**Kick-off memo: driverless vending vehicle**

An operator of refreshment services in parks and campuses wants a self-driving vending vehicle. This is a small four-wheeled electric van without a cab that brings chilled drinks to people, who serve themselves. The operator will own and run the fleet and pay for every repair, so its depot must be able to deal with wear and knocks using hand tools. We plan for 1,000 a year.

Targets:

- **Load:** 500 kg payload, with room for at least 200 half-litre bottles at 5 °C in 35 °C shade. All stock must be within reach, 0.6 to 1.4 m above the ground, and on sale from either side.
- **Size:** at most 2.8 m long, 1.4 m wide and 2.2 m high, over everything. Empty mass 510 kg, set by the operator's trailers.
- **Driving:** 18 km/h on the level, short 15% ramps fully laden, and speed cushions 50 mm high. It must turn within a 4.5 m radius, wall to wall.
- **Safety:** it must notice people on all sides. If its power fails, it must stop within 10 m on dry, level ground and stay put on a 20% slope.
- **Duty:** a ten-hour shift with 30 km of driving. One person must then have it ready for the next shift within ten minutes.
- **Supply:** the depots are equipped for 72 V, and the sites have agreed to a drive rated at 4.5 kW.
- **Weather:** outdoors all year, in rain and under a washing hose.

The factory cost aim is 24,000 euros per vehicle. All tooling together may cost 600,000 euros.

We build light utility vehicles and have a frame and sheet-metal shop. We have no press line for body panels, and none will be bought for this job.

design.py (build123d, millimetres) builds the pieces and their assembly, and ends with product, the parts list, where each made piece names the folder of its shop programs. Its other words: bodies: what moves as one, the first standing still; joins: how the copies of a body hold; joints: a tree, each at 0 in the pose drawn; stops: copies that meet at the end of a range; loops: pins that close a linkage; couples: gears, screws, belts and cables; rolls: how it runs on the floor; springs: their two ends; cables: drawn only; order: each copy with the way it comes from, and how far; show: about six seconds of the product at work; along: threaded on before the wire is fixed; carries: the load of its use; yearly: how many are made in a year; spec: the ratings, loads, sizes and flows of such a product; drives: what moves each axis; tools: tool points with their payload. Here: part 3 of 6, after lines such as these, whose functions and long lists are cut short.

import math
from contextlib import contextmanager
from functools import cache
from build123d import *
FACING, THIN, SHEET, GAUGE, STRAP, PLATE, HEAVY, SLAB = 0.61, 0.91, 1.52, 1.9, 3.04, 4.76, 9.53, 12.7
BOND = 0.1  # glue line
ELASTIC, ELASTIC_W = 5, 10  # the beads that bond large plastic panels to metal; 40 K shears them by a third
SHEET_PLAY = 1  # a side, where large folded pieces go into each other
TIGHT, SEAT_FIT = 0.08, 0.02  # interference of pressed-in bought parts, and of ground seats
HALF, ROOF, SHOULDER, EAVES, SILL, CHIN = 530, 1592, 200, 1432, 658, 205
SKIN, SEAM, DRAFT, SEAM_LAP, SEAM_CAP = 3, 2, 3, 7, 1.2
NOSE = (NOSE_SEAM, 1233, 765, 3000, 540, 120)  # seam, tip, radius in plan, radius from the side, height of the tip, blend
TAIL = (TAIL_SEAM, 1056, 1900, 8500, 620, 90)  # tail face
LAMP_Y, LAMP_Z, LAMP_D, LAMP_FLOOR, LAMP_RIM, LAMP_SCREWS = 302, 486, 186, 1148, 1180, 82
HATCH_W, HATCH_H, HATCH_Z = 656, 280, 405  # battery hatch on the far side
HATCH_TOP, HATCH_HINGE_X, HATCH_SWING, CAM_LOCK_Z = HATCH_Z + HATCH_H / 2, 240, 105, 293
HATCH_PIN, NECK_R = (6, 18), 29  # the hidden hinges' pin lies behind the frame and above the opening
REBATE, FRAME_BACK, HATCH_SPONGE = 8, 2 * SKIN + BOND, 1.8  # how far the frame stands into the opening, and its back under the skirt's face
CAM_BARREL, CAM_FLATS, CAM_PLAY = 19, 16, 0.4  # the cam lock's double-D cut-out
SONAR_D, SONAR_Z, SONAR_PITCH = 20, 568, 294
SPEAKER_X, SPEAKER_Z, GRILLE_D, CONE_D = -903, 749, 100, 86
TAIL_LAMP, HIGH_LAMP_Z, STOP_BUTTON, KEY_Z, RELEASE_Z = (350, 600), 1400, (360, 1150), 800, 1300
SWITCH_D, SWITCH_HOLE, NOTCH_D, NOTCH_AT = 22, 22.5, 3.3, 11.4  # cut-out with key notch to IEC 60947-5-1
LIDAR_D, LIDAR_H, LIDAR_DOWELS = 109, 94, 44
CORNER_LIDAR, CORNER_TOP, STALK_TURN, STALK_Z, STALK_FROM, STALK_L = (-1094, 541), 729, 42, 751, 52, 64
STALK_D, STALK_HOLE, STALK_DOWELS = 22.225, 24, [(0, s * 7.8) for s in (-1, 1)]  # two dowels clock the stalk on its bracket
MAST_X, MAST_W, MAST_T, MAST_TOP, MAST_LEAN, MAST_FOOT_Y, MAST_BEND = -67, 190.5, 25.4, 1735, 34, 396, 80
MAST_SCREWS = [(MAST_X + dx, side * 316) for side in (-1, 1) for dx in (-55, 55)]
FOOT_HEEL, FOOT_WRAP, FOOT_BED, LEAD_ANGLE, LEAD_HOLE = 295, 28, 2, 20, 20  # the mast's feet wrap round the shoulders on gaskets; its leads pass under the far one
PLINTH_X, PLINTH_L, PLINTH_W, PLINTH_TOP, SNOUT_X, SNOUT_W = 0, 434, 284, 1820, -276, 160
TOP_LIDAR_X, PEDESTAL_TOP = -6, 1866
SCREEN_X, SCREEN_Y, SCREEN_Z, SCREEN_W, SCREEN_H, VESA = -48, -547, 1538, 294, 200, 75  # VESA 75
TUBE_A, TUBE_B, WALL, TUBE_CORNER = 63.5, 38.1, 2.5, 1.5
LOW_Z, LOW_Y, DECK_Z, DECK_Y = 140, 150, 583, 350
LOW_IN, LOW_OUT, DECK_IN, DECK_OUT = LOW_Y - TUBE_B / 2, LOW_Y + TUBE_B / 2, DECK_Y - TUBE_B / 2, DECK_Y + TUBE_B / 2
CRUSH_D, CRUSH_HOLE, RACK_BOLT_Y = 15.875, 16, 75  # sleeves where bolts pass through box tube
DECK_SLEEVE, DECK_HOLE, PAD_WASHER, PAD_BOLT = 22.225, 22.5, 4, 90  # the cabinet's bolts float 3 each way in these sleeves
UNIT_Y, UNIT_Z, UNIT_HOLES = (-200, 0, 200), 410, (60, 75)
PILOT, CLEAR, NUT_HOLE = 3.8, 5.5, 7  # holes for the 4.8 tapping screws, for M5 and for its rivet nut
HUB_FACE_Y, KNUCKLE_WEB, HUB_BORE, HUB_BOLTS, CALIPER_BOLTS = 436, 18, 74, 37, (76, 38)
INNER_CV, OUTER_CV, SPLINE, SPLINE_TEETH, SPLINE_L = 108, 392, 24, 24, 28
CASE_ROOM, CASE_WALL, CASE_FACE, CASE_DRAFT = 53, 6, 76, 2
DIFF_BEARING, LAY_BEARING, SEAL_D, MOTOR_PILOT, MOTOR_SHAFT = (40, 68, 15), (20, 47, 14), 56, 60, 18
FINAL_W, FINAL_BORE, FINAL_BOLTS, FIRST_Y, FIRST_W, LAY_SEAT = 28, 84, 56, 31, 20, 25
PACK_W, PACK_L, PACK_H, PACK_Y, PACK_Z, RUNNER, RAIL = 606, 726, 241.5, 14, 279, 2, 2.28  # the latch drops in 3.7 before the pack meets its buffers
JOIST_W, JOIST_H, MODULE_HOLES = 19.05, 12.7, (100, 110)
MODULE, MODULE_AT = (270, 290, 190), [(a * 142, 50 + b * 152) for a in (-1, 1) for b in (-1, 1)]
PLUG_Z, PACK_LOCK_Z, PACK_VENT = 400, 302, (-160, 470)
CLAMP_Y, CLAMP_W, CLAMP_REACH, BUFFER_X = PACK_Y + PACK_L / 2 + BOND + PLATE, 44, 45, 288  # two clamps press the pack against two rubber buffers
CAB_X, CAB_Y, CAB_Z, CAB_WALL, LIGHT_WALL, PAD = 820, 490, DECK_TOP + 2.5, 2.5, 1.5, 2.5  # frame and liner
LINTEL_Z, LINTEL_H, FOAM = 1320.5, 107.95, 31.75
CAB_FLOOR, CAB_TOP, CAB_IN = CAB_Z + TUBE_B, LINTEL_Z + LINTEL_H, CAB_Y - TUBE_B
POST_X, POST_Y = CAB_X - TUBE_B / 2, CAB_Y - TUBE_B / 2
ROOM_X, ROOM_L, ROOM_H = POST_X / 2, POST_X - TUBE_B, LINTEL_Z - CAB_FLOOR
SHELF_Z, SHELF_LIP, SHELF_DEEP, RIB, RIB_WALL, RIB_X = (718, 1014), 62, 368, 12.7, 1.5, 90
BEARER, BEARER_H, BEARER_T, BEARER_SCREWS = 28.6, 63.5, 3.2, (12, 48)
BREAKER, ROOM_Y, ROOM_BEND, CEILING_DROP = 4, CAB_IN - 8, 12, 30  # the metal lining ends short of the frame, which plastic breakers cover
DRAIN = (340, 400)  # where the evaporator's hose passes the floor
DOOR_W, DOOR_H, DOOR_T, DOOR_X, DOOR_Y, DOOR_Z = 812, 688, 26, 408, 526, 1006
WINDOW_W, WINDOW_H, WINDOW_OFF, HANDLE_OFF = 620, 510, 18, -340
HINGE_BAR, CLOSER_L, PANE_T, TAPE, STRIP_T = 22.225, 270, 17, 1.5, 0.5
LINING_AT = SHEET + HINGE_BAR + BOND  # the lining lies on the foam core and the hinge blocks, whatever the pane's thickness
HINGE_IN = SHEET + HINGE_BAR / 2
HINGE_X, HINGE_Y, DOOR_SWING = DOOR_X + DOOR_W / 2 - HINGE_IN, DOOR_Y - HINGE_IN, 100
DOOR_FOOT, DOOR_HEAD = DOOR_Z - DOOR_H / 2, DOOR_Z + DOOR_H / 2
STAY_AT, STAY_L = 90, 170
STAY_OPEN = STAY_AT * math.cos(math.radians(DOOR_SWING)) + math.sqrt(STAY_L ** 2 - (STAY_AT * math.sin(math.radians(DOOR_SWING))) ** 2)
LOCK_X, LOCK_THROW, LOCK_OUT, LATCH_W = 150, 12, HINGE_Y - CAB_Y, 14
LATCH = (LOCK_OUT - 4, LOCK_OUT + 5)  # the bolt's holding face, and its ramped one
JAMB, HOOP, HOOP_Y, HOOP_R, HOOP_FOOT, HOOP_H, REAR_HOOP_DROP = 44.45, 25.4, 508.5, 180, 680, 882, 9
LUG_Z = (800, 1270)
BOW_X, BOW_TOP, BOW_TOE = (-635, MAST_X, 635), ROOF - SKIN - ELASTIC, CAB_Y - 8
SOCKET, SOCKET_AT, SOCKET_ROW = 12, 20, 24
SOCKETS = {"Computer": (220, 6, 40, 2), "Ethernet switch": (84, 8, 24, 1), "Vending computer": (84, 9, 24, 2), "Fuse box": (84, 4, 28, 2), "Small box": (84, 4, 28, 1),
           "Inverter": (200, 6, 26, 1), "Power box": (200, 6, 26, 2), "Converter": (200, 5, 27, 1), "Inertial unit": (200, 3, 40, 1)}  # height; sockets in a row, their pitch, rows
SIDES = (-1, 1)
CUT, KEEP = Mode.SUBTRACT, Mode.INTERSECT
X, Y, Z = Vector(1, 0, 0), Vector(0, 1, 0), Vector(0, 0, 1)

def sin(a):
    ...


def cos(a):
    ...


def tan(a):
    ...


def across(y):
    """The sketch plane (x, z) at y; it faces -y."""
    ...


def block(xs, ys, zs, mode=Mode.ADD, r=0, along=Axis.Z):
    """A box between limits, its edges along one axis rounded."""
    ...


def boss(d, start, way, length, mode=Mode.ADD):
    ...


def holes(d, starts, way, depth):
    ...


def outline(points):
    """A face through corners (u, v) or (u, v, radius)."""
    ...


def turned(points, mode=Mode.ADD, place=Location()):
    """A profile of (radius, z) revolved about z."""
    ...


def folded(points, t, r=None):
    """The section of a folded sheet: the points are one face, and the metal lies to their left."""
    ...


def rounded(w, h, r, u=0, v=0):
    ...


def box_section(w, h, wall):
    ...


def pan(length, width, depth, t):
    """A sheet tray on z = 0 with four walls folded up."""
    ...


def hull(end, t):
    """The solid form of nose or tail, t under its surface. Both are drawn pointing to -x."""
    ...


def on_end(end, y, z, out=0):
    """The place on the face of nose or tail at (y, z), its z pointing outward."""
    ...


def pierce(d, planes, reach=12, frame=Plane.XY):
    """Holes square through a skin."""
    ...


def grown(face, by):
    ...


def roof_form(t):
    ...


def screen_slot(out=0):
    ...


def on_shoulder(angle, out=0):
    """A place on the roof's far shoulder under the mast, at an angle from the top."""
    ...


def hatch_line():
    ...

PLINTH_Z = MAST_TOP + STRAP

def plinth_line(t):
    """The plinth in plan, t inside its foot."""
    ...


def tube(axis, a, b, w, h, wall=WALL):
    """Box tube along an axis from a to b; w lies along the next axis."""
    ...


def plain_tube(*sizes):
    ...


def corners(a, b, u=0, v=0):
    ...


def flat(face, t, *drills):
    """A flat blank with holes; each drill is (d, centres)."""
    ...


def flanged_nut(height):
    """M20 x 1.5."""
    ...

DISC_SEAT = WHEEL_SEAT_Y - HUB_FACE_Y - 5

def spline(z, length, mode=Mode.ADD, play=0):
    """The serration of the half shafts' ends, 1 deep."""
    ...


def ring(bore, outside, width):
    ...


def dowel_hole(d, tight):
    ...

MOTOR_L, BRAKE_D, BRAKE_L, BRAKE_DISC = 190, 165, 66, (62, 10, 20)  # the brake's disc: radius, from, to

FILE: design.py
def make_motor_rotor():
    """With its shaft, its key and the brake's disc."""
    tip, seat = FIRST_Y - CASE_FACE, (MOTOR_SHAFT + 2 * SEAT_FIT) / 2
    r, low, high = BRAKE_DISC
    with BuildPart() as part:
        turned([(0, tip), (seat, tip), (seat, tip + FIRST_W), (12.5, tip + FIRST_W), (12.5, 30), (44.3, 30), (44.3, 150), (12.5, 150), (12.5, MOTOR_L + low), (0, MOTOR_L + low)])
        boss(2 * r, (0, 0, MOTOR_L + low), Z, high - low)
        block((0, 11.5), (-3, 3), (tip + 1, tip + FIRST_W - 1))
    return part.part


def cv_cup(neck, stub):
    """About the joint's centre, open toward +z, with its stub toward -z."""
    pilot = (SPLINE + SEAT_FIT) / 2
    turned([(0, SPLINE_L - stub), (pilot, SPLINE_L - stub), (pilot, -neck), (20, -neck), (20, -10), (0, -10)])
    spline(-stub, SPLINE_L)
    add(Solid.make_sphere(31))
    block((-40, 40), (-40, 40), (8, 40), CUT)
    add(Solid.make_sphere(24.05), mode=CUT)


def make_inner_cup():
    with BuildPart() as part:
        cv_cup(INNER_CV - CASE_FACE - 1, INNER_CV - 28)
    return part.part


AXLE_NUT_AT = HUB_FACE_Y + DISC_SEAT - OUTER_CV


def make_outer_cup():
    with BuildPart() as part:
        cv_cup(HUB_FACE_Y - 11 - OUTER_CV, AXLE_NUT_AT - 1)
        boss(20, (0, 0, 1 - AXLE_NUT_AT), -Z, 21)
    return part.part


def make_ball_cage():
    with BuildPart() as part:
        Sphere(24)
        Sphere(19.05, mode=CUT)
        Box(60, 60, 18, mode=KEEP)
    return part.part


def cv_race(r):
    """An inner race at the origin with its boot, on a shaft of radius r along +z."""
    add(Solid.make_sphere(19))
    turned([(0, 0), (10, 0), (10, 30), (31.5, 16), (31.5, -2), (35, -2), (35, 17), (27, 23), (30, 28), (21, 33), (24, 38), (15, 43), (17, 47), (r, 52), (0, 52)])


def make_plunge_tube():
    with BuildPart() as part:
        cv_race(14)
        boss(28, (0, 0, 50), Z, 110)
        holes(20.1, [(0, 0, 160)], -Z, 80)
    return part.part


def make_shaft_bar():
    with BuildPart() as part:
        cv_race(10)
        boss(20, (0, 0, 50), Z, OUTER_CV - INNER_CV - 140)
    return part.part


def make_axle_nut():
    return flanged_nut(18)


# ---------------------------------------------------------------- battery

MODULE_SCREWS = [p for spot in MODULE_AT for p in corners(*MODULE_HOLES, *spot)]
MANAGER_Y, LID_DEPTH, LID_SCREW_X, PACK_HANDLE = -296, 24, 200, 80
LID_SCREW_Z, LID_RISE, LID_GASKET = PACK_H - 10, SHEET + 4, 6  # the rim squeezes the gasket by a third


def make_pack_case():
    with BuildPart() as part:
        pan(PACK_W, PACK_L, PACK_H, GAUGE)
        holes(CLEAR, [(x, y - PACK_Y) for x, y in MODULE_SCREWS + [(s * 120, MANAGER_Y) for s in SIDES]], Z, GAUGE)
        holes(CLEAR, [(x, -PACK_L / 2, z) for x, z in corners(48, 20, 0, PLUG_Z - PACK_Z)], Y, GAUGE)
        holes(44, [(0, -PACK_L / 2, PLUG_Z - PACK_Z)], Y, GAUGE)
        holes(CLEAR, [(s * PACK_HANDLE, PACK_L / 2, PLUG_Z - PACK_Z) for s in SIDES], -Y, GAUGE)
        holes(12, [(PACK_VENT[0], PACK_L / 2, PACK_VENT[1] - PACK_Z)], -Y, GAUGE)
        holes(PILOT, [(s * LID_SCREW_X, -PACK_L / 2, LID_SCREW_Z) for s in SIDES], Y, PACK_L)
    return part.part


def make_pack_lid():
    with BuildPart() as part:
        pan(PACK_W + 2 * (SHEET + SHEET_PLAY), PACK_L + 2 * (SHEET + SHEET_PLAY), LID_DEPTH, SHEET)
        holes(CLEAR, [(s * LID_SCREW_X, -PACK_L, PACK_H + LID_RISE - LID_SCREW_Z) for s in SIDES], Y, 2 * PACK_L)
    return part.part


def make_pack_gasket():
    return flat(rounded(PACK_W + SHEET_PLAY, PACK_L + SHEET_PLAY, 3) - rounded(PACK_W - 19, PACK_L - 19, 3), LID_GASKET)


def make_pack_vent():
    with BuildPart() as part:
        turned([(0, 2), (6, 2), (6, 0), (15, 0), (15, 4, 1.5), (0, 4)])
    return part.part


def make_pack_clamp():
    r = CLAMP_W / 2
    return flat(outline([(-r, -r, r - 1), (CLAMP_REACH, -r, 8), (CLAMP_REACH, r, 8), (-r, r, r - 1)]), HEAVY, (10.3, [(0, 0)]))


CLAMP_BOSS_L, CLAMP_THREAD = round(CLAMP_Y - DECK_IN, 1), 27


def make_clamp_boss():
    """Welded through its post; the clamp is drawn down on its end at z = 0."""
    with BuildPart() as part:
        boss(DECK_SLEEVE, (0, 0, 0), -Z, CLAMP_BOSS_L)
        holes(8.5, [(0, 0, 0)], -Z, CLAMP_BOSS_L)
        holes(10, [(0, 0, 0)], -Z, CLAMP_THREAD)
    return part.part


def make_pack_buffer():
    """The clamped pack squeezes it by 2.8, with about 1 kN."""
    with BuildPart() as part:
        turned([(4, 0), (15, 0), (15, 18, 2), (0, 18), (0, 8), (4, 8)])
    return part.part


def make_pack_joist():
    """It carries two modules' ends from runner to runner."""
    return flat(Face.make_rect(PACK_W - 14, JOIST_W), JOIST_H, (CLEAR, [(x, 0) for x in sorted({x for x, _ in MODULE_SCREWS})]))


def make_strike_plate():
    return flat(rounded(70, 36, 3), PLATE)


def make_pack_runner():
    return flat(rounded(30, PACK_L - 20, 4), RUNNER)


def sockets(kind):
    """The sockets along a box's top, as (x, z)."""
    _, count, pitch, rows = SOCKETS[kind]
    return [(pitch * (k - (count - 1) / 2), SOCKET_AT + SOCKET_ROW * row) for row in range(rows) for k in range(count)]


def unit(w, h, deep, screws, fins=0, kind=None):
    """A bought box on z = 0 with M5 threads in its back, cooling fins on its face and keyed sockets on its +y side."""
    with BuildPart() as part:
        extrude(rounded(w, h, 8), deep)
        if fins:
            extrude([Pos(w / fins * (k + 0.5) - w / 2, 0, deep) * Face.make_rect(w / fins / 2, h - 24) for k in range(fins)], 14, -Z, mode=CUT)
        for x, z in sockets(kind) if kind else ():
            block((x - 11, x + 11), (h / 2, h / 2 + SOCKET), (z - 9, z + 9), r=3, along=Axis.Y)
        holes(5, screws, Z, 11)
    return part.part


def make_cell_module():
    with BuildPart() as part:
        add(unit(*MODULE, corners(*MODULE_HOLES)))
        for s in SIDES:
            boss(22, (0, s * 110, MODULE[2]), Z, 16)
    return part.part


def make_battery_manager():
    return unit(300, 70, 100, [(s * 120, 0) for s in SIDES])


def make_pack_plug():
    with BuildPart() as part:
        extrude(rounded(112, 56, 6), 10)
        extrude(rounded(70, 30, 6), 34)
        chamfer(part.edges().group_by(Axis.Z)[-1], 3)
        holes(5, corners(48, 20), Z, 10)
    return part.part


def make_pack_socket():
    """Its flange lies on z = 0, and its mouth faces -z."""
    mouth = PACK_Y - PACK_L / 2 - 10 + DECK_OUT + STRAP
    with BuildPart() as part:
        extrude(rounded(132, 68, 6), 9)
        extrude(Pos(0, 0, -mouth) * rounded(90, 50, 6), mouth + 30)
        extrude(Pos(0, 0, -mouth) * rounded(70.4, 30.4, 6), 25, mode=CUT)
        holes(5, corners(58, 26), Z, 9)
    return part.part


def make_pack_handle():
    with BuildPart() as part:
        extrude(Plane.XZ * folded([(PACK_HANDLE + 6, 0), (PACK_HANDLE + 6, 48), (-PACK_HANDLE - 6, 48), (-PACK_HANDLE - 6, 0)], 12), 10, both=True)
        holes(5, [(s * PACK_HANDLE, 0) for s in SIDES], Z, 11)
    return part.part


def make_hatch():
    """Drawn flat, as (x, z)."""
    return flat(grown(hatch_line(), -SEAM) - Pos(0, CAM_LOCK_Z) * Rot(0, 0, 90) * double_d(CAM_PLAY), GAUGE)


def double_d(play=0):
    return Face(Wire.make_circle((CAM_BARREL + play) / 2)) & Face.make_rect(2 * CAM_BARREL, CAM_FLATS + play)


def make_hatch_frame():
    """Bonded behind the skirt, it is the hatch's rebate and the cam's strike, and its ears carry the hinges. Drawn flat, as (x, z)."""
    low, high = HATCH_TOP - HATCH_H - 6, HATCH_TOP + 11
    ears = [rounded(90, 44, 6, s * HATCH_HINGE_X, HATCH_TOP + 12) for s in SIDES]
    return flat(rounded(HATCH_W + 28, high - low, 12, 0, (low + high) / 2) + ears - grown(hatch_line(), -REBATE), SKIN)


def make_hatch_seal():
    """The locked hatch squeezes it by a third."""
    return flat(grown(hatch_line(), 5 - REBATE) - grown(hatch_line(), -REBATE), HATCH_SPONGE)


def make_hatch_hinge_fixed():
    """About the pin's axis x, with its pad toward +y; the open neck meets the block under the pin."""
    back = HATCH_PIN[0]
    with BuildPart() as part:
        block((-30, 30), (back - 2, back), (-14, 16))
        for s in SIDES:
            boss(8, (s * 12.1, 0, 0), X * s, 17.9)
            block((s * 12.1, s * 30), (0, back), (-3, 3))
        boss(4, (-30, 0, 0), X, 60)
        block((-12, 12), (1.5, back), (-14, -7))
    return part.part


def make_hatch_hinge_leaf():
    """Its neck swings round the frame's edge."""
    back = HATCH_PIN[0] + FRAME_BACK - GAUGE
    with BuildPart() as part:
        boss(7.8, (-12, 0, 0), X, 24)
        add(Rot(-HATCH_SWING, 0, 0) * Solid.make_box(24, 3, NECK_R + 2, Plane((-12, -1.5, -NECK_R - 2))))
        revolve((Plane.XZ * rounded(24, 3, 0.5, 0, -NECK_R - 1.5)).rotate(Axis.X, -HATCH_SWING - 5), Axis.X, HATCH_SWING + 23)
        block((-65, 65), (back - 2, back), (-NECK_R - 7, 1 - NECK_R))
        holes(4.1, [(-30, 0, 0)], X, 60)
    return part.part


def make_cam_lock_barrel():
    with BuildPart() as part:
        turned([(0, 0), (12, 0), (11, 3), (0, 3)])
        extrude(double_d(), 8, -Z)
        holes(12.1, [(0, 0, -8)], Z, 11)
    return part.part


def make_cam_lock_plug():
    with BuildPart() as part:
        turned([(0, -8.1), (6, -8.1), (6, 3.1), (8, 3.1), (8, 4.5), (0, 4.5)])
        block((-3.5, 3.5), (-3.5, 3.5), (-12, 0))
        block((-4, 4), (-0.8, 0.8), (0, 5), CUT)
    return part.part


def make_cam_lock_nut():
    with BuildPart() as part:
        hexagon(22, 4)
        holes(19, [(0, 0, 0)], Z, 4)
    return part.part


def make_cam_lock_cam():
    """Cranked, so that it bears on the back of the frame; its ramped edges and tip draw the hatch onto its seal."""
    face, reach, half, ramp, drop = -FRAME_BACK - 0.05, 31, 9, 6, 1.6
    wedge = lambda edge, s: outline([(s * (edge - ramp), face), (s * edge, face), (s * edge, face - drop)])
    with BuildPart() as part:
        extrude(Plane.XZ * folded([(-half, -11.2), (14, -11.2), (18, face - 3), (reach, face - 3)], 3), half, both=True)
        block((-3.5, 3.5), (-3.5, 3.5), (-12, 0), CUT)
        for s in SIDES:
            extrude(Plane.YZ * wedge(half, s), reach, X, mode=CUT)
        extrude(Plane.XZ * wedge(reach, 1), half, both=True, mode=CUT)
    return part.part


def make_lock_body():
    """A slam latch on z = 0: a spring throws the bolt out at x = 0, and a solenoid draws it back."""
    way = (LATCH[0] - 0.05, LATCH[1] + 0.05)
    with BuildPart() as part:
        block((-60, 0), (-14, 14), (0, 30), r=2, along=Axis.X)
        block((-38, 0), (-28, 28), (0, 2), r=3)
        holes(CLEAR, [(-19, s * 22) for s in SIDES], Z, 2)
        for xs, half in (((-20, 0), LATCH_W / 2 + 0.05), ((-38 - LOCK_THROW, -20), LATCH_W / 2 + 3.05)):
            block(xs, (-half, half), way, CUT)
    return part.part


def make_lock_bolt():
    """The door, or the battery, pushes it back by its ramp of 45 degrees."""
    hold, ramp = LATCH
    with BuildPart() as part:
        extrude(Plane.XZ * outline([(-20, hold), (LOCK_THROW, hold), (LOCK_THROW, hold + 0.5), (LOCK_THROW + hold + 0.5 - ramp, ramp), (-20, ramp)]), LATCH_W / 2, both=True)
        block((-38, -20), (-LATCH_W / 2 - 3, LATCH_W / 2 + 3), LATCH)
    return part.part


# ---------------------------------------------------------------- cabinet

FOOT_SCREW, HEAD_SCREW, STAY_SCREW, HINGE_BACK, LOCK_NOSE = (12, 6), (10, 46), (20, 13), 6, DOOR_HEAD + 4
CLIP_X, CLIP_Z, CLIP_HOLE = (-170, 232), CAB_TOP - 40, 8  # the headers' clips, from the door's middle
STOP_BAR = 12.7
BOWDEN_Z = LOCK_NOSE + 55  # a Bowden cable enters each door latch from behind
HEADER_TAB, HEADER_SCREW_X, HEADER_SCREW_Z = 120, 105, DOOR_HEAD - 9  # the shut door covers the header's screws
BEARER_Z, EVAPORATOR_SCREWS = [z + up for z in SHELF_Z for up in BEARER_SCREWS], corners(120, 212)
SCREEN_BOLTS = [(SCREEN_X + s * VESA / 2, CAB_TOP - 30) for s in SIDES]
RACK_PLATE_Z = (950, 1210)


def make_cabinet_sill():
    with BuildPart() as part:
        tube("X", -CAB_X, CAB_X, TUBE_B, TUBE_B, CAB_WALL)
        z = DOOR_FOOT + FOOT_SCREW[1] - CAB_Z - TUBE_B / 2
        holes(PILOT, [(e * HINGE_X + s * FOOT_SCREW[0], TUBE_B / 2, z) for e in SIDES for s in SIDES], -Y, CAB_WALL)
    return part.part


def make_cabinet_lintel():
    spots = [(e * x + s * dx, DOOR_HEAD + dz) for x, (dx, dz) in ((HINGE_X, HEAD_SCREW), (HINGE_X - STAY_AT, STAY_SCREW)) for e in SIDES for s in SIDES]
    spots += [(e * LOCK_X + s * 22, LOCK_NOSE + 19) for e in SIDES for s in SIDES] + SCREEN_BOLTS
    spots += [(e * DOOR_X + s * HEADER_SCREW_X, HEADER_SCREW_Z) for e in SIDES for s in SIDES]
    with BuildPart() as part:
        tube("X", -CAB_X, CAB_X, TUBE_B, LINTEL_H, CAB_WALL)
        holes(PILOT, [(x, -TUBE_B / 2, z - LINTEL_Z - LINTEL_H / 2) for x, z in spots], Y, TUBE_B)
        holes(PILOT, [(x + s * 55, 0, LINTEL_H / 2) for x in BOW_X for s in SIDES], -Z, CAB_WALL)
        holes(CLIP_HOLE, [(e * (DOOR_X + x), -TUBE_B / 2, CLIP_Z - LINTEL_Z - LINTEL_H / 2) for e in SIDES for x in CLIP_X], Y, TUBE_B)
        holes(10, [(e * (LOCK_X + 60), -TUBE_B / 2, 30) for e in SIDES], Y, TUBE_B)
        holes(CLEAR, [(e * LOCK_X, -TUBE_B / 2, BOWDEN_Z - LINTEL_Z - LINTEL_H / 2) for e in SIDES], Y, TUBE_B)
    return part.part


def cabinet_post(corner):
    with BuildPart() as part:
        tube("Z", CAB_FLOOR, LINTEL_Z, TUBE_B, TUBE_B, CAB_WALL)
        holes(NUT_HOLE, [(-TUBE_B / 2, 0, z) for z in BEARER_Z], X, CAB_WALL if corner else TUBE_B)
        if corner:
            holes(PILOT, [(TUBE_B / 2, 0, z) for z in RACK_PLATE_Z], -X, CAB_WALL)
            holes(CRUSH_HOLE, [(-TUBE_B / 2, 0, z) for z in LUG_Z], X, TUBE_B)
    return part.part


def make_corner_post():
    return cabinet_post(True)


def make_middle_post():
    return cabinet_post(False)


def make_floor_cross():
    with BuildPart() as part:
        tube("Y", -CAB_IN, CAB_IN, TUBE_B, TUBE_B, CAB_WALL)
        holes(13, [(0, s * DECK_Y, -TUBE_B / 2) for s in SIDES], Z, CAB_WALL)
    return part.part


def make_ceiling_cross():
    return plain_tube("Y", -CAB_IN, CAB_IN, TUBE_B, TUBE_B, LIGHT_WALL)


def make_jamb():
    with BuildPart() as part:
        tube("Z", CAB_Z, CAB_TOP, JAMB, TUBE_A, LIGHT_WALL)
        holes(CRUSH_HOLE, [(-JAMB / 2, (TUBE_B - TUBE_A) / 2, z) for z in LUG_Z], X, JAMB)
    return part.part


def make_post_sleeve():
    return ring(CRUSH_D - 7, CRUSH_D, TUBE_B)


def make_jamb_sleeve():
    return ring(CRUSH_D - 7, CRUSH_D, JAMB)


def make_pad_nut():
    with BuildPart() as part:
        turned([(5, -PAD), (14, -PAD), (14, 0), (6.5, 0), (6.5, 16), (5, 16)])
    return part.part


def make_rivet_nut():
    return ring(5, NUT_HOLE, 11)


CEILING_WAYS = [(-190, 0), (-190, 60)]


def foam(w, h, *drills):
    """A slab with holes; each drill is (d, centres)."""
    with BuildPart() as part:
        block((-w / 2, w / 2), (-h / 2, h / 2), (0, FOAM))
        for d, centres in drills:
            holes(d, centres, Z, FOAM)
    return part.part


def make_floor_foam():
    return foam(ROOM_L - 2 * BOND, 2 * (CAB_IN - BOND), (10, [DRAIN]))


def make_ceiling_foam():
    return foam(ROOM_L - 2 * BOND, 2 * (CAB_IN - BOND), (25, CEILING_WAYS), (10, EVAPORATOR_SCREWS))  # the holes are stopped with putty round the leads


def make_wall_foam():
    return foam(ROOM_H - 2 * BOND, 2 * (CAB_IN - BOND))

def make_cabinet_liner():
    """Floor and both walls of one compartment; it touches only foam, and its round corners keep off the frame."""
    half, top = ROOM_L / 2, LINTEL_Z - CEILING_DROP - BOND
    with BuildPart() as part:
        extrude(Plane.XZ * folded([(-half, top), (-half, CAB_FLOOR), (half, CAB_FLOOR), (half, top)], FACING, ROOM_BEND), ROOM_Y, both=True)
        holes(10, [(*DRAIN, CAB_FLOOR)], Z, FACING)
    return part.part


def make_cabinet_ceiling():
    half, foot = ROOM_L / 2, THIN - CEILING_DROP
    with BuildPart() as part:
        extrude(Plane.XZ * folded([(half, foot), (half, THIN), (-half, THIN), (-half, foot)], THIN, ROOM_BEND), ROOM_Y, both=True)
        holes(25, CEILING_WAYS, Z, THIN)
        holes(NUT_HOLE, EVAPORATOR_SCREWS, Z, THIN)
    return part.part


BREAKER_W, BREAKER_Y = CAB_Y - ROOM_Y - BOND, (CAB_Y + ROOM_Y + BOND) / 2


def make_breaker_rail():
    return flat(rounded(ROOM_L - 2 * (BREAKER + BOND), BREAKER_W, 1), BREAKER)


def make_breaker_stile():
    """Drawn flat, as (y, z). The bolts of nose and tail pass it, and bear on their sleeves."""
    face = rounded(BREAKER_W, ROOM_H - 2 * BOND, 1, BREAKER_Y, CAB_FLOOR + ROOM_H / 2)
    return flat(face, BREAKER, (CLEAR + 0.5, [(POST_Y, z) for z in BEARER_Z]), (22, [(POST_Y, z) for z in LUG_Z]))


def bearer_section():
    """An angle, as (x, z): the shelves lie on z = 0, and the tall leg stands against the wall."""
    top = BEARER_H - BEARER_T
    return [(0, -BEARER_T), (BEARER, -BEARER_T), (BEARER, 0), (BEARER_T, 0), (BEARER_T, top), (0, top)]


def make_shelf_bearer():
    with BuildPart() as part:
        extrude(Plane.XZ * outline(bearer_section()), CAB_Y - 5, both=True)
        holes(CLEAR, [(0, s * POST_Y, z) for s in SIDES for z in BEARER_SCREWS], X, BEARER_T)
        holes(PILOT, [(SHELF_SCREW, s * (SHELF_DEEP / 2 + 1), 0) for s in SIDES], -Z, BEARER_T)
    return part.part


BEARER_X, SHELF_SCREW = ROOM_L / 2 - BREAKER, 18


def make_shelf():
    half = SHELF_DEEP / 2
    with BuildPart() as part:
        extrude(Plane.YZ * folded([(-half, SHELF_LIP), (-half, 0), (half, 0), (half, SHELF_LIP)], GAUGE), BEARER_X - 7, both=True)
        holes(CLEAR, [(s * (BEARER_X - SHELF_SCREW), 0) for s in SIDES], Z, GAUGE)
    return part.part


def make_shelf_rib():
    return plain_tube("Y", 4 - SHELF_DEEP / 2, SHELF_DEEP / 2 - 4, RIB, RIB, RIB_WALL)


def make_evaporator():
    """It hangs from z = 0 toward +z, with two fan grilles."""
    with BuildPart() as part:
        extrude(rounded(300, 400, 16), 44)
        extrude(rounded(270, 444, 6), 2)
        holes(CLEAR, EVAPORATOR_SCREWS, Z, 2)
        for s in SIDES:
            for r in (22, 40, 58):
                turned([(r, 40), (r + 10, 40), (r + 10, 44), (r, 44)], CUT, Pos(0, s * 95))
    return part.part


def make_light_strip():
    with BuildPart() as part:
        block((-300, 300), (-8, 8), (0, 8), r=2, along=Axis.X)
    return part.part


def make_air_probe():
    """Its foot lies on z = 0, and its sheath stands out into the air."""
    with BuildPart() as part:
        extrude(rounded(20, 20, 3), 12)
        turned([(0, 12), (3, 12), (3, 40, 2), (0, 40)])
    return part.part


def make_bottle():
    with BuildPart() as part:
        turned([(0, 0), (37, 0, 8), (37, 70), (33, 95), (37, 120), (37, 160, 40), (14, 208), (14, 214), (16.5, 214), (16.5, 230, 2), (0, 230)])
    return part.part


def make_can():
    with BuildPart() as part:
        turned([(0, 0), (30, 0), (37, 9), (37, 188), (30, 202), (31, 205), (0, 205)])
    return part.part


DOOR_PIVOT = DOOR_W / 2 - HINGE_IN


def window(out):
    return rounded(WINDOW_W + 2 * out, WINDOW_H + 2 * out, 24 + out, WINDOW_OFF)


def make_door_skin():
    """Its outer face lies on z = 0, the hinge toward +x; it is alike at top and bottom, and so serves all four doors."""
    with BuildPart() as part:
        pan(DOOR_W, DOOR_H, DOOR_T, SHEET)
        extrude([window(0), rounded(34, 124, 4, HANDLE_OFF)], SHEET, Z, mode=CUT)
        holes(9, [(DOOR_PIVOT, -DOOR_H / 2, HINGE_IN)], Y, DOOR_H)
        extrude(Plane.XZ * rounded(LATCH_W + 8, 13, 2, LOCK_X - DOOR_X, HINGE_IN + 0.7), DOOR_H, both=True, mode=CUT)  # the latch drops in 3 before the door is home
        shut = STAY_AT + STAY_L + 2
        extrude(Plane.XZ * rounded(shut - STAY_OPEN + 6, 6.3, 3, DOOR_PIVOT - (shut + STAY_OPEN) / 2, HINGE_IN), DOOR_H, both=True, mode=CUT)
    return part.part


def make_door_lining():
    """Sealant fills the gap between its edge and the skin"""
    return flat(rounded(DOOR_W - 2 * (SHEET + SHEET_PLAY), DOOR_H - 2 * (SHEET + SHEET_PLAY), 2) - window(0), SKIN)


def make_door_foam():
    """It fills the door round the pane, and leaves the edges to hinges, stay and latch."""
    left, right = 2 * SHEET + 0.5 - DOOR_W / 2, DOOR_PIVOT - HINGE_BAR / 2 - 0.5
    return flat(rounded(right - left, DOOR_H - 30, 5, (left + right) / 2) - [window(14), rounded(37, 127, 6, HANDLE_OFF)], HINGE_BAR)


def make_glazing_tape():
    return flat(window(12) - window(-3), TAPE)


def make_glazing_foam():
    """The lining squeezes it by 30%, and it takes up the pane's 1.5 each way."""
    return flat(window(12) - window(0), 5.5)


def make_pane():
    return flat(window(12), PANE_T)


def make_hinge_block():
    with BuildPart() as part:
        extrude(rounded(HINGE_BAR, HINGE_BAR, 2), 50)
        holes(8, [(0, 0, 0)], Z, 50)
    return part.part


def make_stop_bar():
    """It leads the stay's thrust from the slot's end to the hinge block."""
    return flat(rounded(STOP_BAR, STOP_BAR, 1), round(STAY_OPEN - 3.1 - HINGE_BAR / 2 - BOND, 1))


def make_door_handle():
    """A flush pull; its plate lies on the door at z = 0."""
    with BuildPart() as part:
        extrude(rounded(52, 157, 4), 4, -Z)
        extrude(rounded(33.8, 123.8, 4), 18, Z)
        extrude(Pos(0, 0, -4) * rounded(22, 107, 5), 20, Z, mode=CUT)
    return part.part


def seal_line():
    return rounded(ROOM_L + 20, ROOM_H + 20, 12) - rounded(ROOM_L, ROOM_H, 2)


SEAL_GAP = DOOR_Y - LINING_AT - SKIN - BOND - STRIP_T - CAB_Y


def make_door_seal():
    """Its magnet draws the bellows out to the door's strip; the shut door squeezes it by 1."""
    return flat(seal_line(), SEAL_GAP + 1)


def make_seal_strip():
    return flat(seal_line(), STRIP_T)


def make_foot_hinge_bracket():
    """About the pivot at the door's foot; +x points to the cabinet."""
    with BuildPart() as part:
        block((-9, LOCK_OUT), (-12, 12), (-6, -1))
        block((LOCK_OUT - 3, LOCK_OUT), (-18, 18), (-12, 13))
        boss(6, (0, 0, -1), Z, 15)
        holes(CLEAR, [(LOCK_OUT, s * FOOT_SCREW[0], FOOT_SCREW[1]) for s in SIDES], -X, 3)
    return part.part


def make_foot_hinge_bush():
    with BuildPart() as part:
        turned([(3.05, -1), (7, -1), (7, 0), (4 + TIGHT / 2, 0), (4 + TIGHT / 2, 17), (3.4, 18), (3.05, 18)])
    return part.part


def spindle_end(d, z, length, mode=Mode.ADD):
    """A round with two flats, 6 across."""
    extrude(Pos(0, 0, z) * (Face(Wire.make_circle(d / 2)) & Face.make_rect(6, 2 * d)), length, Z, mode=mode)


def make_head_hinge_body():
    """It keeps the closer's spindle from turning."""
    with BuildPart() as part:
        boss(21, (0, 0, 2), Z, 32)
        block((0, LOCK_OUT), (-8, 8), (4, 34))
        block((LOCK_OUT - HINGE_BACK, LOCK_OUT), (-17, 17), (4, 74))
        spindle_end(8 - 2 * SEAT_FIT, 2, 22, CUT)
        holes(CLEAR, [(LOCK_OUT, s * HEAD_SCREW[0], HEAD_SCREW[1]) for s in SIDES], -X, HINGE_BACK)
    return part.part


BLOCK_IN, CLOSER_WIRE, CLOSER_R, CLOSER_COILS = 2.1 * SHEET, 3.5, 7, (-28, -248)  # the closer hangs in the door under z = 0
CLOSER_TIPS = [Vector(CLOSER_R, 0, z + s * 11) for z, s in zip(CLOSER_COILS, (1, -1))]


def make_head_hinge_spindle():
    """The closer's rod stands still; the damper's rotor at its foot holds the spring's lower leg."""
    top, foot, rotor = 22, 1.5 - CLOSER_L, CLOSER_COILS[1] - 3
    with BuildPart() as part:
        turned([(0, foot), (4, foot), (4, rotor - 11), (9.1, rotor - 11), (9.1, rotor), (4, rotor), (4, top - 0.8), (3.2, top), (0, top)])
        for s in SIDES:
            block((3 * s, 5 * s), (-5, 5), (1.5, top), CUT)
        holes(CLOSER_WIRE, [CLOSER_TIPS[1]], Z, 8)
    return part.part


def make_closer_case():
    top, foot = CLOSER_COILS
    with BuildPart() as part:
        extrude(Pos(0, 0, -BLOCK_IN) * rounded(HINGE_BAR, HINGE_BAR, 2), CLOSER_L, -Z)
        holes(8.1, [(0, 0, 0)], -Z, CLOSER_L)
        holes(18.4, [(0, 0, top + 3)], -Z, top - foot + 17.1)
        holes(CLOSER_WIRE, [CLOSER_TIPS[0]], -Z, 8)
    return part.part


def make_closer_spring():
    """62 coils, wound up by one turn and a quarter with the door shut."""
    top, foot = CLOSER_COILS
    with BuildPart() as part:
        add(Pos(0, 0, foot) * ring(2 * CLOSER_R - CLOSER_WIRE - 0.2, 2 * CLOSER_R + CLOSER_WIRE + 0.2, top - foot))
        for tip, way in zip(CLOSER_TIPS, (-Z, Z)):
            boss(CLOSER_WIRE, tip, way, 12)
    return part.part


def make_stay_bracket():
    """About the stay's pivot over the door; +x points to the cabinet."""
    with BuildPart() as part:
        block((-9, LOCK_OUT), (-17, 17), (2.6, 5.6))
        block((LOCK_OUT - HINGE_BACK, LOCK_OUT), (-30, 30), (2.6, 54))
        holes(6.1, [(0, 0, 0)], Z, 6)
        holes(CLEAR, [(LOCK_OUT, s * STAY_SCREW[0], STAY_SCREW[1]) for s in SIDES], -X, HINGE_BACK)
    return part.part


def make_stay_arm():
    """Its pin runs in the slot in the door's edge, and stops the open door at the slot's end."""
    with BuildPart() as part:
        block((-8, STAY_L + 8), (-8, 8), (0.5, 2.5), r=7)
        turned([(0, 2.5), (3, 2.5), (3, 5.7), (6, 5.7), (6, 7.5), (0, 7.5)])
        boss(6, (STAY_L, 0, 0.5), -Z, 9)
    return part.part


def make_header():
    """It covers latch and hinge; between them a tab runs back to the lintel, and down behind the door."""
    foot, top = DOOR_HEAD + 3, CAB_TOP + SHEET
    with BuildPart() as part:
        extrude(Plane.YZ * folded([(DOOR_Y, foot), (DOOR_Y, top), (CAB_IN + 4, top)], SHEET), DOOR_W / 2, both=True)
        block((-HEADER_TAB - 2, HEADER_TAB + 2), (CAB_Y, DOOR_Y), (foot, foot + 2.2 * SHEET), CUT)
        extrude(Plane.YZ * folded([(CAB_Y + SHEET, HEADER_SCREW_Z - 8), (CAB_Y + SHEET, foot), (DOOR_Y, foot), (DOOR_Y, foot + 20)], SHEET), HEADER_TAB, both=True)
        holes(CLEAR, [(s * HEADER_SCREW_X, CAB_Y, HEADER_SCREW_Z) for s in SIDES], Y, SHEET)
        for s in SIDES:
            for x, y in ((130, BOW_TOE + 2), (DOOR_X + SCREEN_X - 54, CAB_Y + 8)):  # round the bows' feet and the screen's plate
                block((s * x, s * DOOR_W), (0, y), (CAB_TOP - 1, top + 1), CUT)
    return part.part


def make_header_clip():
    """It stands on the lintel at z = 0; its two legs snap through the wall, and ramps let them go again."""
    neck, top = CLIP_HOLE / 2 - 0.1, DOOR_Y - SHEET - BOND - CAB_Y
    with BuildPart() as part:
        turned([(0, -9), (neck - 1, -9), (neck + 0.6, -CAB_WALL - 0.7), (neck, -CAB_WALL - 0.1), (neck, 0), (5, 0), (5, top - 2), (12, top - 2), (12, top), (0, top)])
        block((-2, 2), (-6, 6), (-9, 14), CUT)
    return part.part


def make_hoop():
    """About its own middle plane x = 0, from z = 0 up."""
    with BuildPart() as part:
        with BuildLine(Plane.YZ) as path:
            FilletPolyline((-HOOP_Y, 0), (-HOOP_Y, HOOP_H), (HOOP_Y, HOOP_H), (HOOP_Y, 0), radius=HOOP_R)
        sweep(Pos(0, -HOOP_Y) * box_section(HOOP, HOOP, 1.5), path.line)
    return part.part


def on_hoop(end):
    return Pos(end * (CAB_X + JAMB * (end > 0) + HOOP / 2), 0, HOOP_FOOT - REAR_HOOP_DROP * (end > 0))


def hoop_bead(end, form):
    """It fills the gap between hoop and shell, and is drawn like its shell."""
    wide, high, r = HOOP_Y + HOOP / 2, HOOP_H + HOOP / 2, HOOP_R + HOOP / 2
    plane = Plane(handed(-end) * on_hoop(end) * Plane.YZ.location)
    with BuildPart() as part:
        extrude(plane * outline([(-wide, 0), (-wide, high, r), (wide, high, r), (wide, 0), (HALF, 0), (HALF, high + 20), (-HALF, high + 20), (-HALF, 0)]), ELASTIC_W / 2, both=True)
        add(hull(form, SKIN), mode=KEEP)
    return part.part


def make_nose_bead():
    return hoop_bead(-1, NOSE)


def make_tail_bead():
    return hoop_bead(1, TAIL)


def make_hoop_lug():
    reach = HOOP_Y - HOOP / 2 - POST_Y
    return flat(outline([(-16, -18, 8), (reach, -18), (reach, 18), (-16, 18, 8)]), PLATE, (10.5, [(0, 0)]))


CAMERA_X, CAMERA_Z = -1042, 1442


def make_camera_bracket():
    with BuildPart() as part:
        x = -CAB_X - HOOP
        extrude(Plane.XZ * folded([(CAMERA_X - 20, CAMERA_Z - PLATE), (x, CAMERA_Z - PLATE), (x, HOOP_FOOT + HOOP_H + 6)], PLATE, 2 * PLATE), 40, both=True)
        holes(CLEAR, [(CAMERA_X, s * 25, CAMERA_Z) for s in SIDES], -Z, PLATE)
    return part.part


def make_front_camera():
    with BuildPart() as part:
        add(unit(56, 150, 46, [(0, s * 25) for s in SIDES]))
        for s in SIDES:
            boss(28, (-28, s * 50, 24), -X, 22)
    return part.part


def make_roof_bow():
    top = BOW_TOP - STRAP
    half = [(338, top), (CAB_IN - 8, CAB_TOP), (BOW_TOE, CAB_TOP)]
    with BuildPart() as part:
        extrude(Plane.YZ * folded([(-y, z) for y, z in half[::-1]] + half, STRAP, 12), 80, both=True)
        holes(CLEAR, [(x, y, CAB_TOP) for x, y in corners(55, POST_Y)], Z, STRAP)
        extrude([Pos(0, s * 145, top) * rounded(100, 250, 30) for s in SIDES], STRAP, Z, mode=CUT)
        holes(10.5, [(x - MAST_X, y, top) for x, y in MAST_SCREWS], Z, STRAP)
    return part.part


def make_roof_bead():
    return flat(rounded(ELASTIC_W, 600, 4), ELASTIC)


# ---------------------------------------------------------------- mast, screen, sensors and lamps

MAST_ROOT = ROOF + PLATE
MAST_KNEE = MAST_FOOT_Y - (MAST_TOP - MAST_T / 2 - MAST_ROOT) * tan(MAST_LEAN)
MAST_WAY, MAST_SKIN = (MAST_X - 20, 0), 2.28
POST_D, POST_WALL, POST_HOLE, POST_TOP, POST_DOWELS = 44.45, 9.525, 45, PLINTH_TOP + 1, [(s * 17.5, 0) for s in SIDES]  # the lidar's seat passes through the plinth


def mast_line(out, foot):
    """The arch as corners (y, z), out from its middle line, with its legs ending foot above the feet."""
    top, z = MAST_TOP - MAST_T / 2 + out, MAST_ROOT + foot
    y = lambda level: MAST_FOOT_Y + out / cos(MAST_LEAN) - (level - MAST_ROOT) * tan(MAST_LEAN)
    return [(-y(z), z), (-y(top), top), (y(top), top), (y(z), z)]


def leg_end(out):
    """The height, from MAST_ROOT, at which a line of the leg meets the curved foot."""
    start = Vector(MAST_X, *mast_line(out, 0)[-1]) - on_shoulder(0, -SHOULDER).origin
    along = start.dot(Vector(0, sin(MAST_LEAN), -cos(MAST_LEAN)))
    return cos(MAST_LEAN) * (along + math.sqrt(along ** 2 - start.length ** 2 + (SHOULDER + FOOT_BED + PLATE) ** 2))


def foot_section(out, t):
    """A layer over the roof's shoulder, as (y, z)."""
    r, crest = SHOULDER + out, ROOF + out + t
    toe = on_shoulder(FOOT_WRAP, out + t).from_local_coords((0, 6, 0))
    return folded([(toe.Y, toe.Z), (HALF - SHOULDER + (r + t) * tan(FOOT_WRAP / 2), crest), (FOOT_HEEL, crest)], t, r)


def mast_skin(out):
    """The arch is a box of two rolled skins and two edges, welded and dressed."""
    section = folded(mast_line(out, leg_end(out)), MAST_SKIN, MAST_BEND + out)
    extrude(Plane.YZ.offset(MAST_X) * section, MAST_W / 2, both=True)
    holes(CRUSH_HOLE, [(TOP_LIDAR_X, 0, MAST_TOP)], -Z, MAST_T)


def make_mast():
    with BuildPart() as part:
        mast_skin(MAST_T / 2 - MAST_SKIN)
        holes(25, [(*MAST_WAY, MAST_TOP)], -Z, MAST_SKIN)
    return part.part


def make_mast_soffit():
    with BuildPart() as part:
        mast_skin(-MAST_T / 2)
    return part.part


def make_mast_edge():
    """Drawn flat, as (y, z)."""
    out = MAST_SKIN - MAST_T / 2
    with BuildPart() as part:
        extrude(folded(mast_line(out, -40), -2 * out, MAST_BEND + out), STRAP)
        holes(2 * (SHOULDER + FOOT_BED + PLATE), [(s * (HALF - SHOULDER), ROOF - SHOULDER) for s in SIDES], Z, STRAP)
    return part.part


def make_roof_spacer():
    """It takes the load of a mast screw through the roof."""
    return ring(8.4, 18, ROOF + FOOT_BED - BOW_TOP)


def make_mast_sleeve():
    return ring(CRUSH_D - 7, CRUSH_D, MAST_T)


def foot(out, t, screw_hole):
    with BuildPart() as part:
        extrude(Plane.YZ * foot_section(out, t), MAST_W / 2 + 6, both=True)
        holes(screw_hole, [(x - MAST_X, y, ROOF + out) for x, y in MAST_SCREWS[2:]], Z, t)
        pierce(LEAD_HOLE + 5, [on_shoulder(LEAD_ANGLE)], frame=Plane((MAST_X, 0, 0)))
    return part.part


def make_mast_foot():
    return foot(FOOT_BED, PLATE, 9)


def make_mast_gasket():
    """The foot comes down on its spacers, and squeezes it by a third."""
    return foot(0, 1.5 * FOOT_BED, 18)


def make_roof_gland():
    """Its spout stands up through the mast's foot, and is stopped with putty round the leads."""
    r = LEAD_HOLE / 2
    with BuildPart() as part:
        add(grommet(LEAD_HOLE, SKIN))
        turned([(r - 2, SKIN), (r, SKIN), (r - 1, SKIN + 8), (r - 2, SKIN + 8)])
    return part.part


def make_plinth_base():
    return flat(plinth_line(0), STRAP, (9, [(TOP_LIDAR_X, 0)]), (25, [MAST_WAY]))


def make_plinth_post():
    with BuildPart() as part:
        add(ring(POST_D - 2 * POST_WALL, POST_D, POST_TOP - PLINTH_Z))
        holes(dowel_hole(4, True), [(*p, POST_TOP - PLINTH_Z) for p in POST_DOWELS], -Z, 10)
    return part.part


def make_post_seal():
    """The pedestal squeezes it by a third onto the plinth."""
    return ring(POST_HOLE, 64, 1.5 * (POST_TOP - PLINTH_TOP))


def make_plinth_window():
    return flat(rounded(166, 27, 3), 2)


def make_rear_window():
    return flat(rounded(116, 27, 3), 2)


def make_snout_window():
    """It wraps round the snout's corners."""
    half = SNOUT_W / 2 - 30 * tan(DRAFT) + 2 * BOND
    with BuildPart() as part:
        extrude(Plane.XZ * folded([(-half, -26), (-half, 0), (half, 0), (half, -26)], 2, 18), 13.5, both=True)
    return part.part


def make_cowl_glass():
    return flat(rounded(52, 46, 10), 2)


PEDESTAL = [(58, 0), (58, 21), (50, 35), (50, PEDESTAL_TOP - POST_TOP)]
DOWELS = [(0, s * LIDAR_DOWELS) for s in SIDES]


def make_pedestal():
    with BuildPart() as part:
        turned([(4.5, 0), *PEDESTAL, (4.5, PEDESTAL[-1][1])])
        holes(4.1, [(*p, PEDESTAL[-1][1]) for p in DOWELS], -Z, 7)
        holes(4.1, POST_DOWELS, Z, 7)
    return part.part


def make_lidar_body():
    """Its seat is z = 0, with two dowels and a central thread."""
    r = LIDAR_D / 2
    with BuildPart() as part:
        turned([(4, 0), (r, 0, 2), (r, 22), (r - 8, 22), (r - 8, LIDAR_H - 18), (r, LIDAR_H - 18), (r, LIDAR_H, 5), (0, LIDAR_H), (0, 16), (4, 16)])
        for x, y in DOWELS:
            boss(4, (x, y, 0), -Z, 4)
    return part.part


def make_lidar_window():
    with BuildPart() as part:
        r = LIDAR_D / 2
        turned([(r - 8, 22), (r - 2, 22), (r - 2, LIDAR_H - 18), (r - 8, LIDAR_H - 18)])
    return part.part


def make_lidar_plate():
    """About the lidar's axis, on its seat; the tab toward +x meets the stalk."""
    back = STALK_FROM + PLATE
    with BuildPart() as part:
        extrude(Plane.XZ * folded([(20, 0), (back, 0), (back, STALK_Z - CORNER_TOP + 13)], PLATE), 15, both=True)
        extrude(outline([(-55, -55, 54), (34, -55, 22), (34, 55, 22), (-55, 55, 54)]), PLATE)
        holes(9, [(0, 0, 0)], Z, PLATE)
        holes(4.1, DOWELS, Z, PLATE)
        holes(8.5, [(STALK_FROM, 0, STALK_Z - CORNER_TOP)], X, PLATE)
    return part.part


def make_lidar_stalk():
    with BuildPart() as part:
        add(ring(8.5, STALK_D, STALK_L))
        holes(dowel_hole(3, True), [(*p, STALK_L) for p in STALK_DOWELS], -Z, 8)
    return part.part


def make_camera_module():
    """Its lens passes through a wall at z = 0."""
    with BuildPart() as part:
        extrude(rounded(28, 28, 3), 16, -Z)
        boss(15.8, (0, 0, 0), Z, SKIN - 0.3)
    return part.part


SCREEN_BACK, VESA_Z, SCREEN_LEAD, GLAND_SPAN = -CAB_Y - PLATE, SCREEN_Z + 42, (SCREEN_X + 79, -CAB_Y - 2), (1478, 1530)


def make_screen_case():
    with BuildPart() as part:
        extrude(across(SCREEN_Y) * rounded(SCREEN_W, SCREEN_H, 5, SCREEN_X, SCREEN_Z), 18, Y)
        extrude(across(SCREEN_BACK) * rounded(130, 96, 8, SCREEN_X, VESA_Z), SCREEN_BACK - SCREEN_Y - 18, -Y)
        extrude(across(SCREEN_Y) * rounded(249, 157, 3, SCREEN_X, SCREEN_Z - 3), 9, Y, mode=CUT)
        holes(4, [(x, SCREEN_BACK, z) for x, z in corners(VESA / 2, VESA / 2, SCREEN_X, VESA_Z)], -Y, 9)
    return part.part


def make_screen_glass():
    return flat(rounded(246, 154, 2), 3)


def make_screen_plate():
    """Drawn flat, as (x, z)."""
    low, high = CAB_TOP - 60, VESA_Z + 48
    return flat(rounded(100, high - low, 6, SCREEN_X, (low + high) / 2), PLATE, (CLEAR, SCREEN_BOLTS), (4.8, corners(VESA / 2, VESA / 2, SCREEN_X, VESA_Z)))


def make_screen_gland():
    """Squeezed into the roof's slot, round the plate and the lead"""
    foot, top = GLAND_SPAN
    with BuildPart() as part:
        extrude(Pos(0, 0, foot) * screen_slot(4), top - foot)
        block((SCREEN_X - 50, SCREEN_X + 50), (SCREEN_BACK, -CAB_Y), GLAND_SPAN, CUT)
        holes(4, [(*SCREEN_LEAD, foot)], Z, top - foot)
    return part.part


def make_screen_hood():
    half, top, foot = SCREEN_W / 2 + SHEET + BOND, SCREEN_Z + SCREEN_H / 2 + SHEET, SCREEN_Z - SCREEN_H / 2
    front, knee, back, heel = SCREEN_Y - 5, -478, -438, 1566
    with BuildPart() as part:
        extrude(across(front) * folded([(half, foot), (half, top), (-half, top), (-half, foot)], SHEET), knee - 4 - front, Y)
        extrude(Plane.YZ * folded([(back, heel), (knee, top), (front, top)], SHEET), half - 3 * SHEET, both=True)
        for s in SIDES:
            extrude(Plane.YZ.offset(s * half) * outline([(knee - 4, foot), (knee - 4, top - 6), (knee + 5, top - 6), (back + 6, heel - 7), (back + 6, foot)]), SHEET, -X * s)
        add(roof_form(-0.5), mode=CUT)
    return part.part


def make_headlamp_body():
    """Its flange lies on z = 0, and the light goes toward +z."""
    with BuildPart() as part:
        turned([(0, -55), (45, -55), (68, -20), (68, 0), (LAMP_D / 2, 0), (LAMP_D / 2, 22), (78, 22), (58, 4), (0, 0)])
        for s in SIDES:
            turned([(0, -2), (30, -2), (30, 22, 18), (0, 26)], place=Pos(s * 36, 0))
        holes(5, [(LAMP_SCREWS * cos(a), LAMP_SCREWS * sin(a)) for a in (0, 120, 240)], Z, 11)
    return part.part


def make_headlamp_ring():
    with BuildPart() as part:
        turned([(79, 22), (LAMP_D / 2, 22), (LAMP_D / 2, 32, 5), (79, 32, 5)])
    return part.part


def make_tail_lamp():
    """The housing with its red ring, the tail and brake light."""
    with BuildPart() as part:
        turned([(0, -22), (10.9, -22), (10.9, 0), (48, 0), (46, 16, 6), (30, 18), (30, 6), (0, 6)])
    return part.part


def make_tail_lamp_centre():
    """The clear lens over the amber indicator and the white reversing light."""
    with BuildPart() as part:
        turned([(0, 6), (30, 6), (30, 18), (10, 21, 60), (0, 21)])
    return part.part


def make_high_lamp():
    with BuildPart() as part:
        extrude(rounded(220, 30, 14), 12, both=True)
        add(on_end(TAIL, 0, HIGH_LAMP_Z).to_local_coords(hull(TAIL, -2 * BOND - SKIN)), mode=CUT)
        boss(21.8, (0, 0, 8), -Z, 28)
    return part.part


def keyed_shank():
    """Its lug lies in the panel's notch."""
    boss(SWITCH_D, (0, 0, 0), -Z, 44)
    boss(NOTCH_D - 0.3, (0, NOTCH_AT, 0), -Z, SKIN - 0.3)


def make_stop_button():
    with BuildPart() as part:
        keyed_shank()
        turned([(0, 0), (15, 0), (15, 10), (9, 10), (9, 16), (20, 16), (20, 26, 5), (0, 29)])
    return part.part


def make_key_switch():
    with BuildPart() as part:
        keyed_shank()
        turned([(0, 0), (15, 0), (14, 8, 2), (0, 8)])
        block((-4, 4), (-0.8, 0.8), (0, 8), CUT)
    return part.part


def make_release_drum():
    """It is screwed onto the lock's shank; the key turns its drum, which draws four Bowden cables."""
    with BuildPart() as part:
        turned([(0, -44), (SWITCH_D / 2, -44), (SWITCH_D / 2, -32), (15, -32), (15, -44), (32, -44, 3), (32, -68, 3), (0, -68)])
    return part.part


def make_button_nut():
    with BuildPart() as part:
        hexagon(30, 6)
        holes(22, [(0, 0, 0)], Z, 6)
    return part.part


def make_sonar():
    with BuildPart() as part:
        turned([(0, -22), (SONAR_D / 2 - 0.15, -22), (SONAR_D / 2 - 0.15, 0), (17, 0), (15, 3), (9, 3), (9, 1.5), (0, 1.5)])
    return part.part


def make_speaker_grille():
    spots = [(r * cos(360 * k / n), r * sin(360 * k / n)) for r, n in ((0, 1), (8, 6), (16, 12), (24, 18), (32, 24), (40, 30)) for k in range(n)]
    return flat(Face(Wire.make_circle(GRILLE_D / 2)), THIN, (4.5, spots))


def make_speaker():
    with BuildPart() as part:
        turned([(0, 14), (CONE_D / 2, 2), (CONE_D / 2, 0), (GRILLE_D / 2, 0), (GRILLE_D / 2, 5), (22, 20), (22, 34), (0, 34)])
    return part.part


def make_message_display():
    """A flexible LED matrix behind the tinted nose"""
    with BuildPart() as part:
        extrude(Plane.YZ * rounded(570, 290, 30, 0, 1060), 1300, -X)
        add(hull(NOSE, 0), mode=KEEP)
        add(hull(NOSE, SKIN), mode=CUT)
    return part.part


# ---------------------------------------------------------------- electrical boxes

RACK_UNITS = {"Computer": (-150, 1080, 100, 80), "Ethernet switch": (105, 1150, 45, 25), "Mobile router": (110, 1010, 45, 25), "Audio amplifier": (290, 1010, 45, 25),
              "Vending computer": (335, 1150, 45, 25), "Fuse box": (-375, 1150, 45, 25), "Thermostat": (-375, 1010, 45, 25)}  # y, z, and half the screws' pitches


def make_computer_plate():
    """Drawn flat, as (y, z)."""
    screws = [p for y, z, a, b in RACK_UNITS.values() for p in corners(a, b, y, z)[::1 if a > 50 else 3]] + [(s * POST_Y, z) for s in SIDES for z in RACK_PLATE_Z]
    windows = [rounded(2 * a - 24, 2 * b + 16, 12, y, z) for y, z, a, b in RACK_UNITS.values()]
    return flat(rounded(2 * CAB_Y - 8, 300, 6, 0, sum(RACK_PLATE_Z) / 2) - windows, STRAP, (CLEAR, screws))


def make_computer():
    """Its fan blows through the fins, and stirs the dome's air into the condenser's draught."""
    with BuildPart() as part:
        add(unit(280, 220, 95, corners(100, 80), 14, "Computer"))
        extrude(Pos(80, 0, 95) * rounded(92, 92, 6), 20)
        turned([(18, 95), (44, 95), (44, 115), (18, 115)], CUT, Pos(80, 0))
    return part.part


def make_ethernet_switch():
    return unit(210, 84, 38, corners(45, 25), 0, "Ethernet switch")


def make_vending_computer():
    return unit(234, 84, 60, corners(45, 25), 0, "Vending computer")


def make_fuse_box():
    return unit(130, 84, 60, corners(45, 25), 0, "Fuse box")


def make_small_box():
    return unit(130, 84, 38, corners(45, 25), 0, "Small box")


def make_inverter():
    return unit(170, 200, 95, corners(*UNIT_HOLES), 10, "Inverter")


def make_power_box():
    return unit(170, 200, 90, corners(*UNIT_HOLES), 0, "Power box")
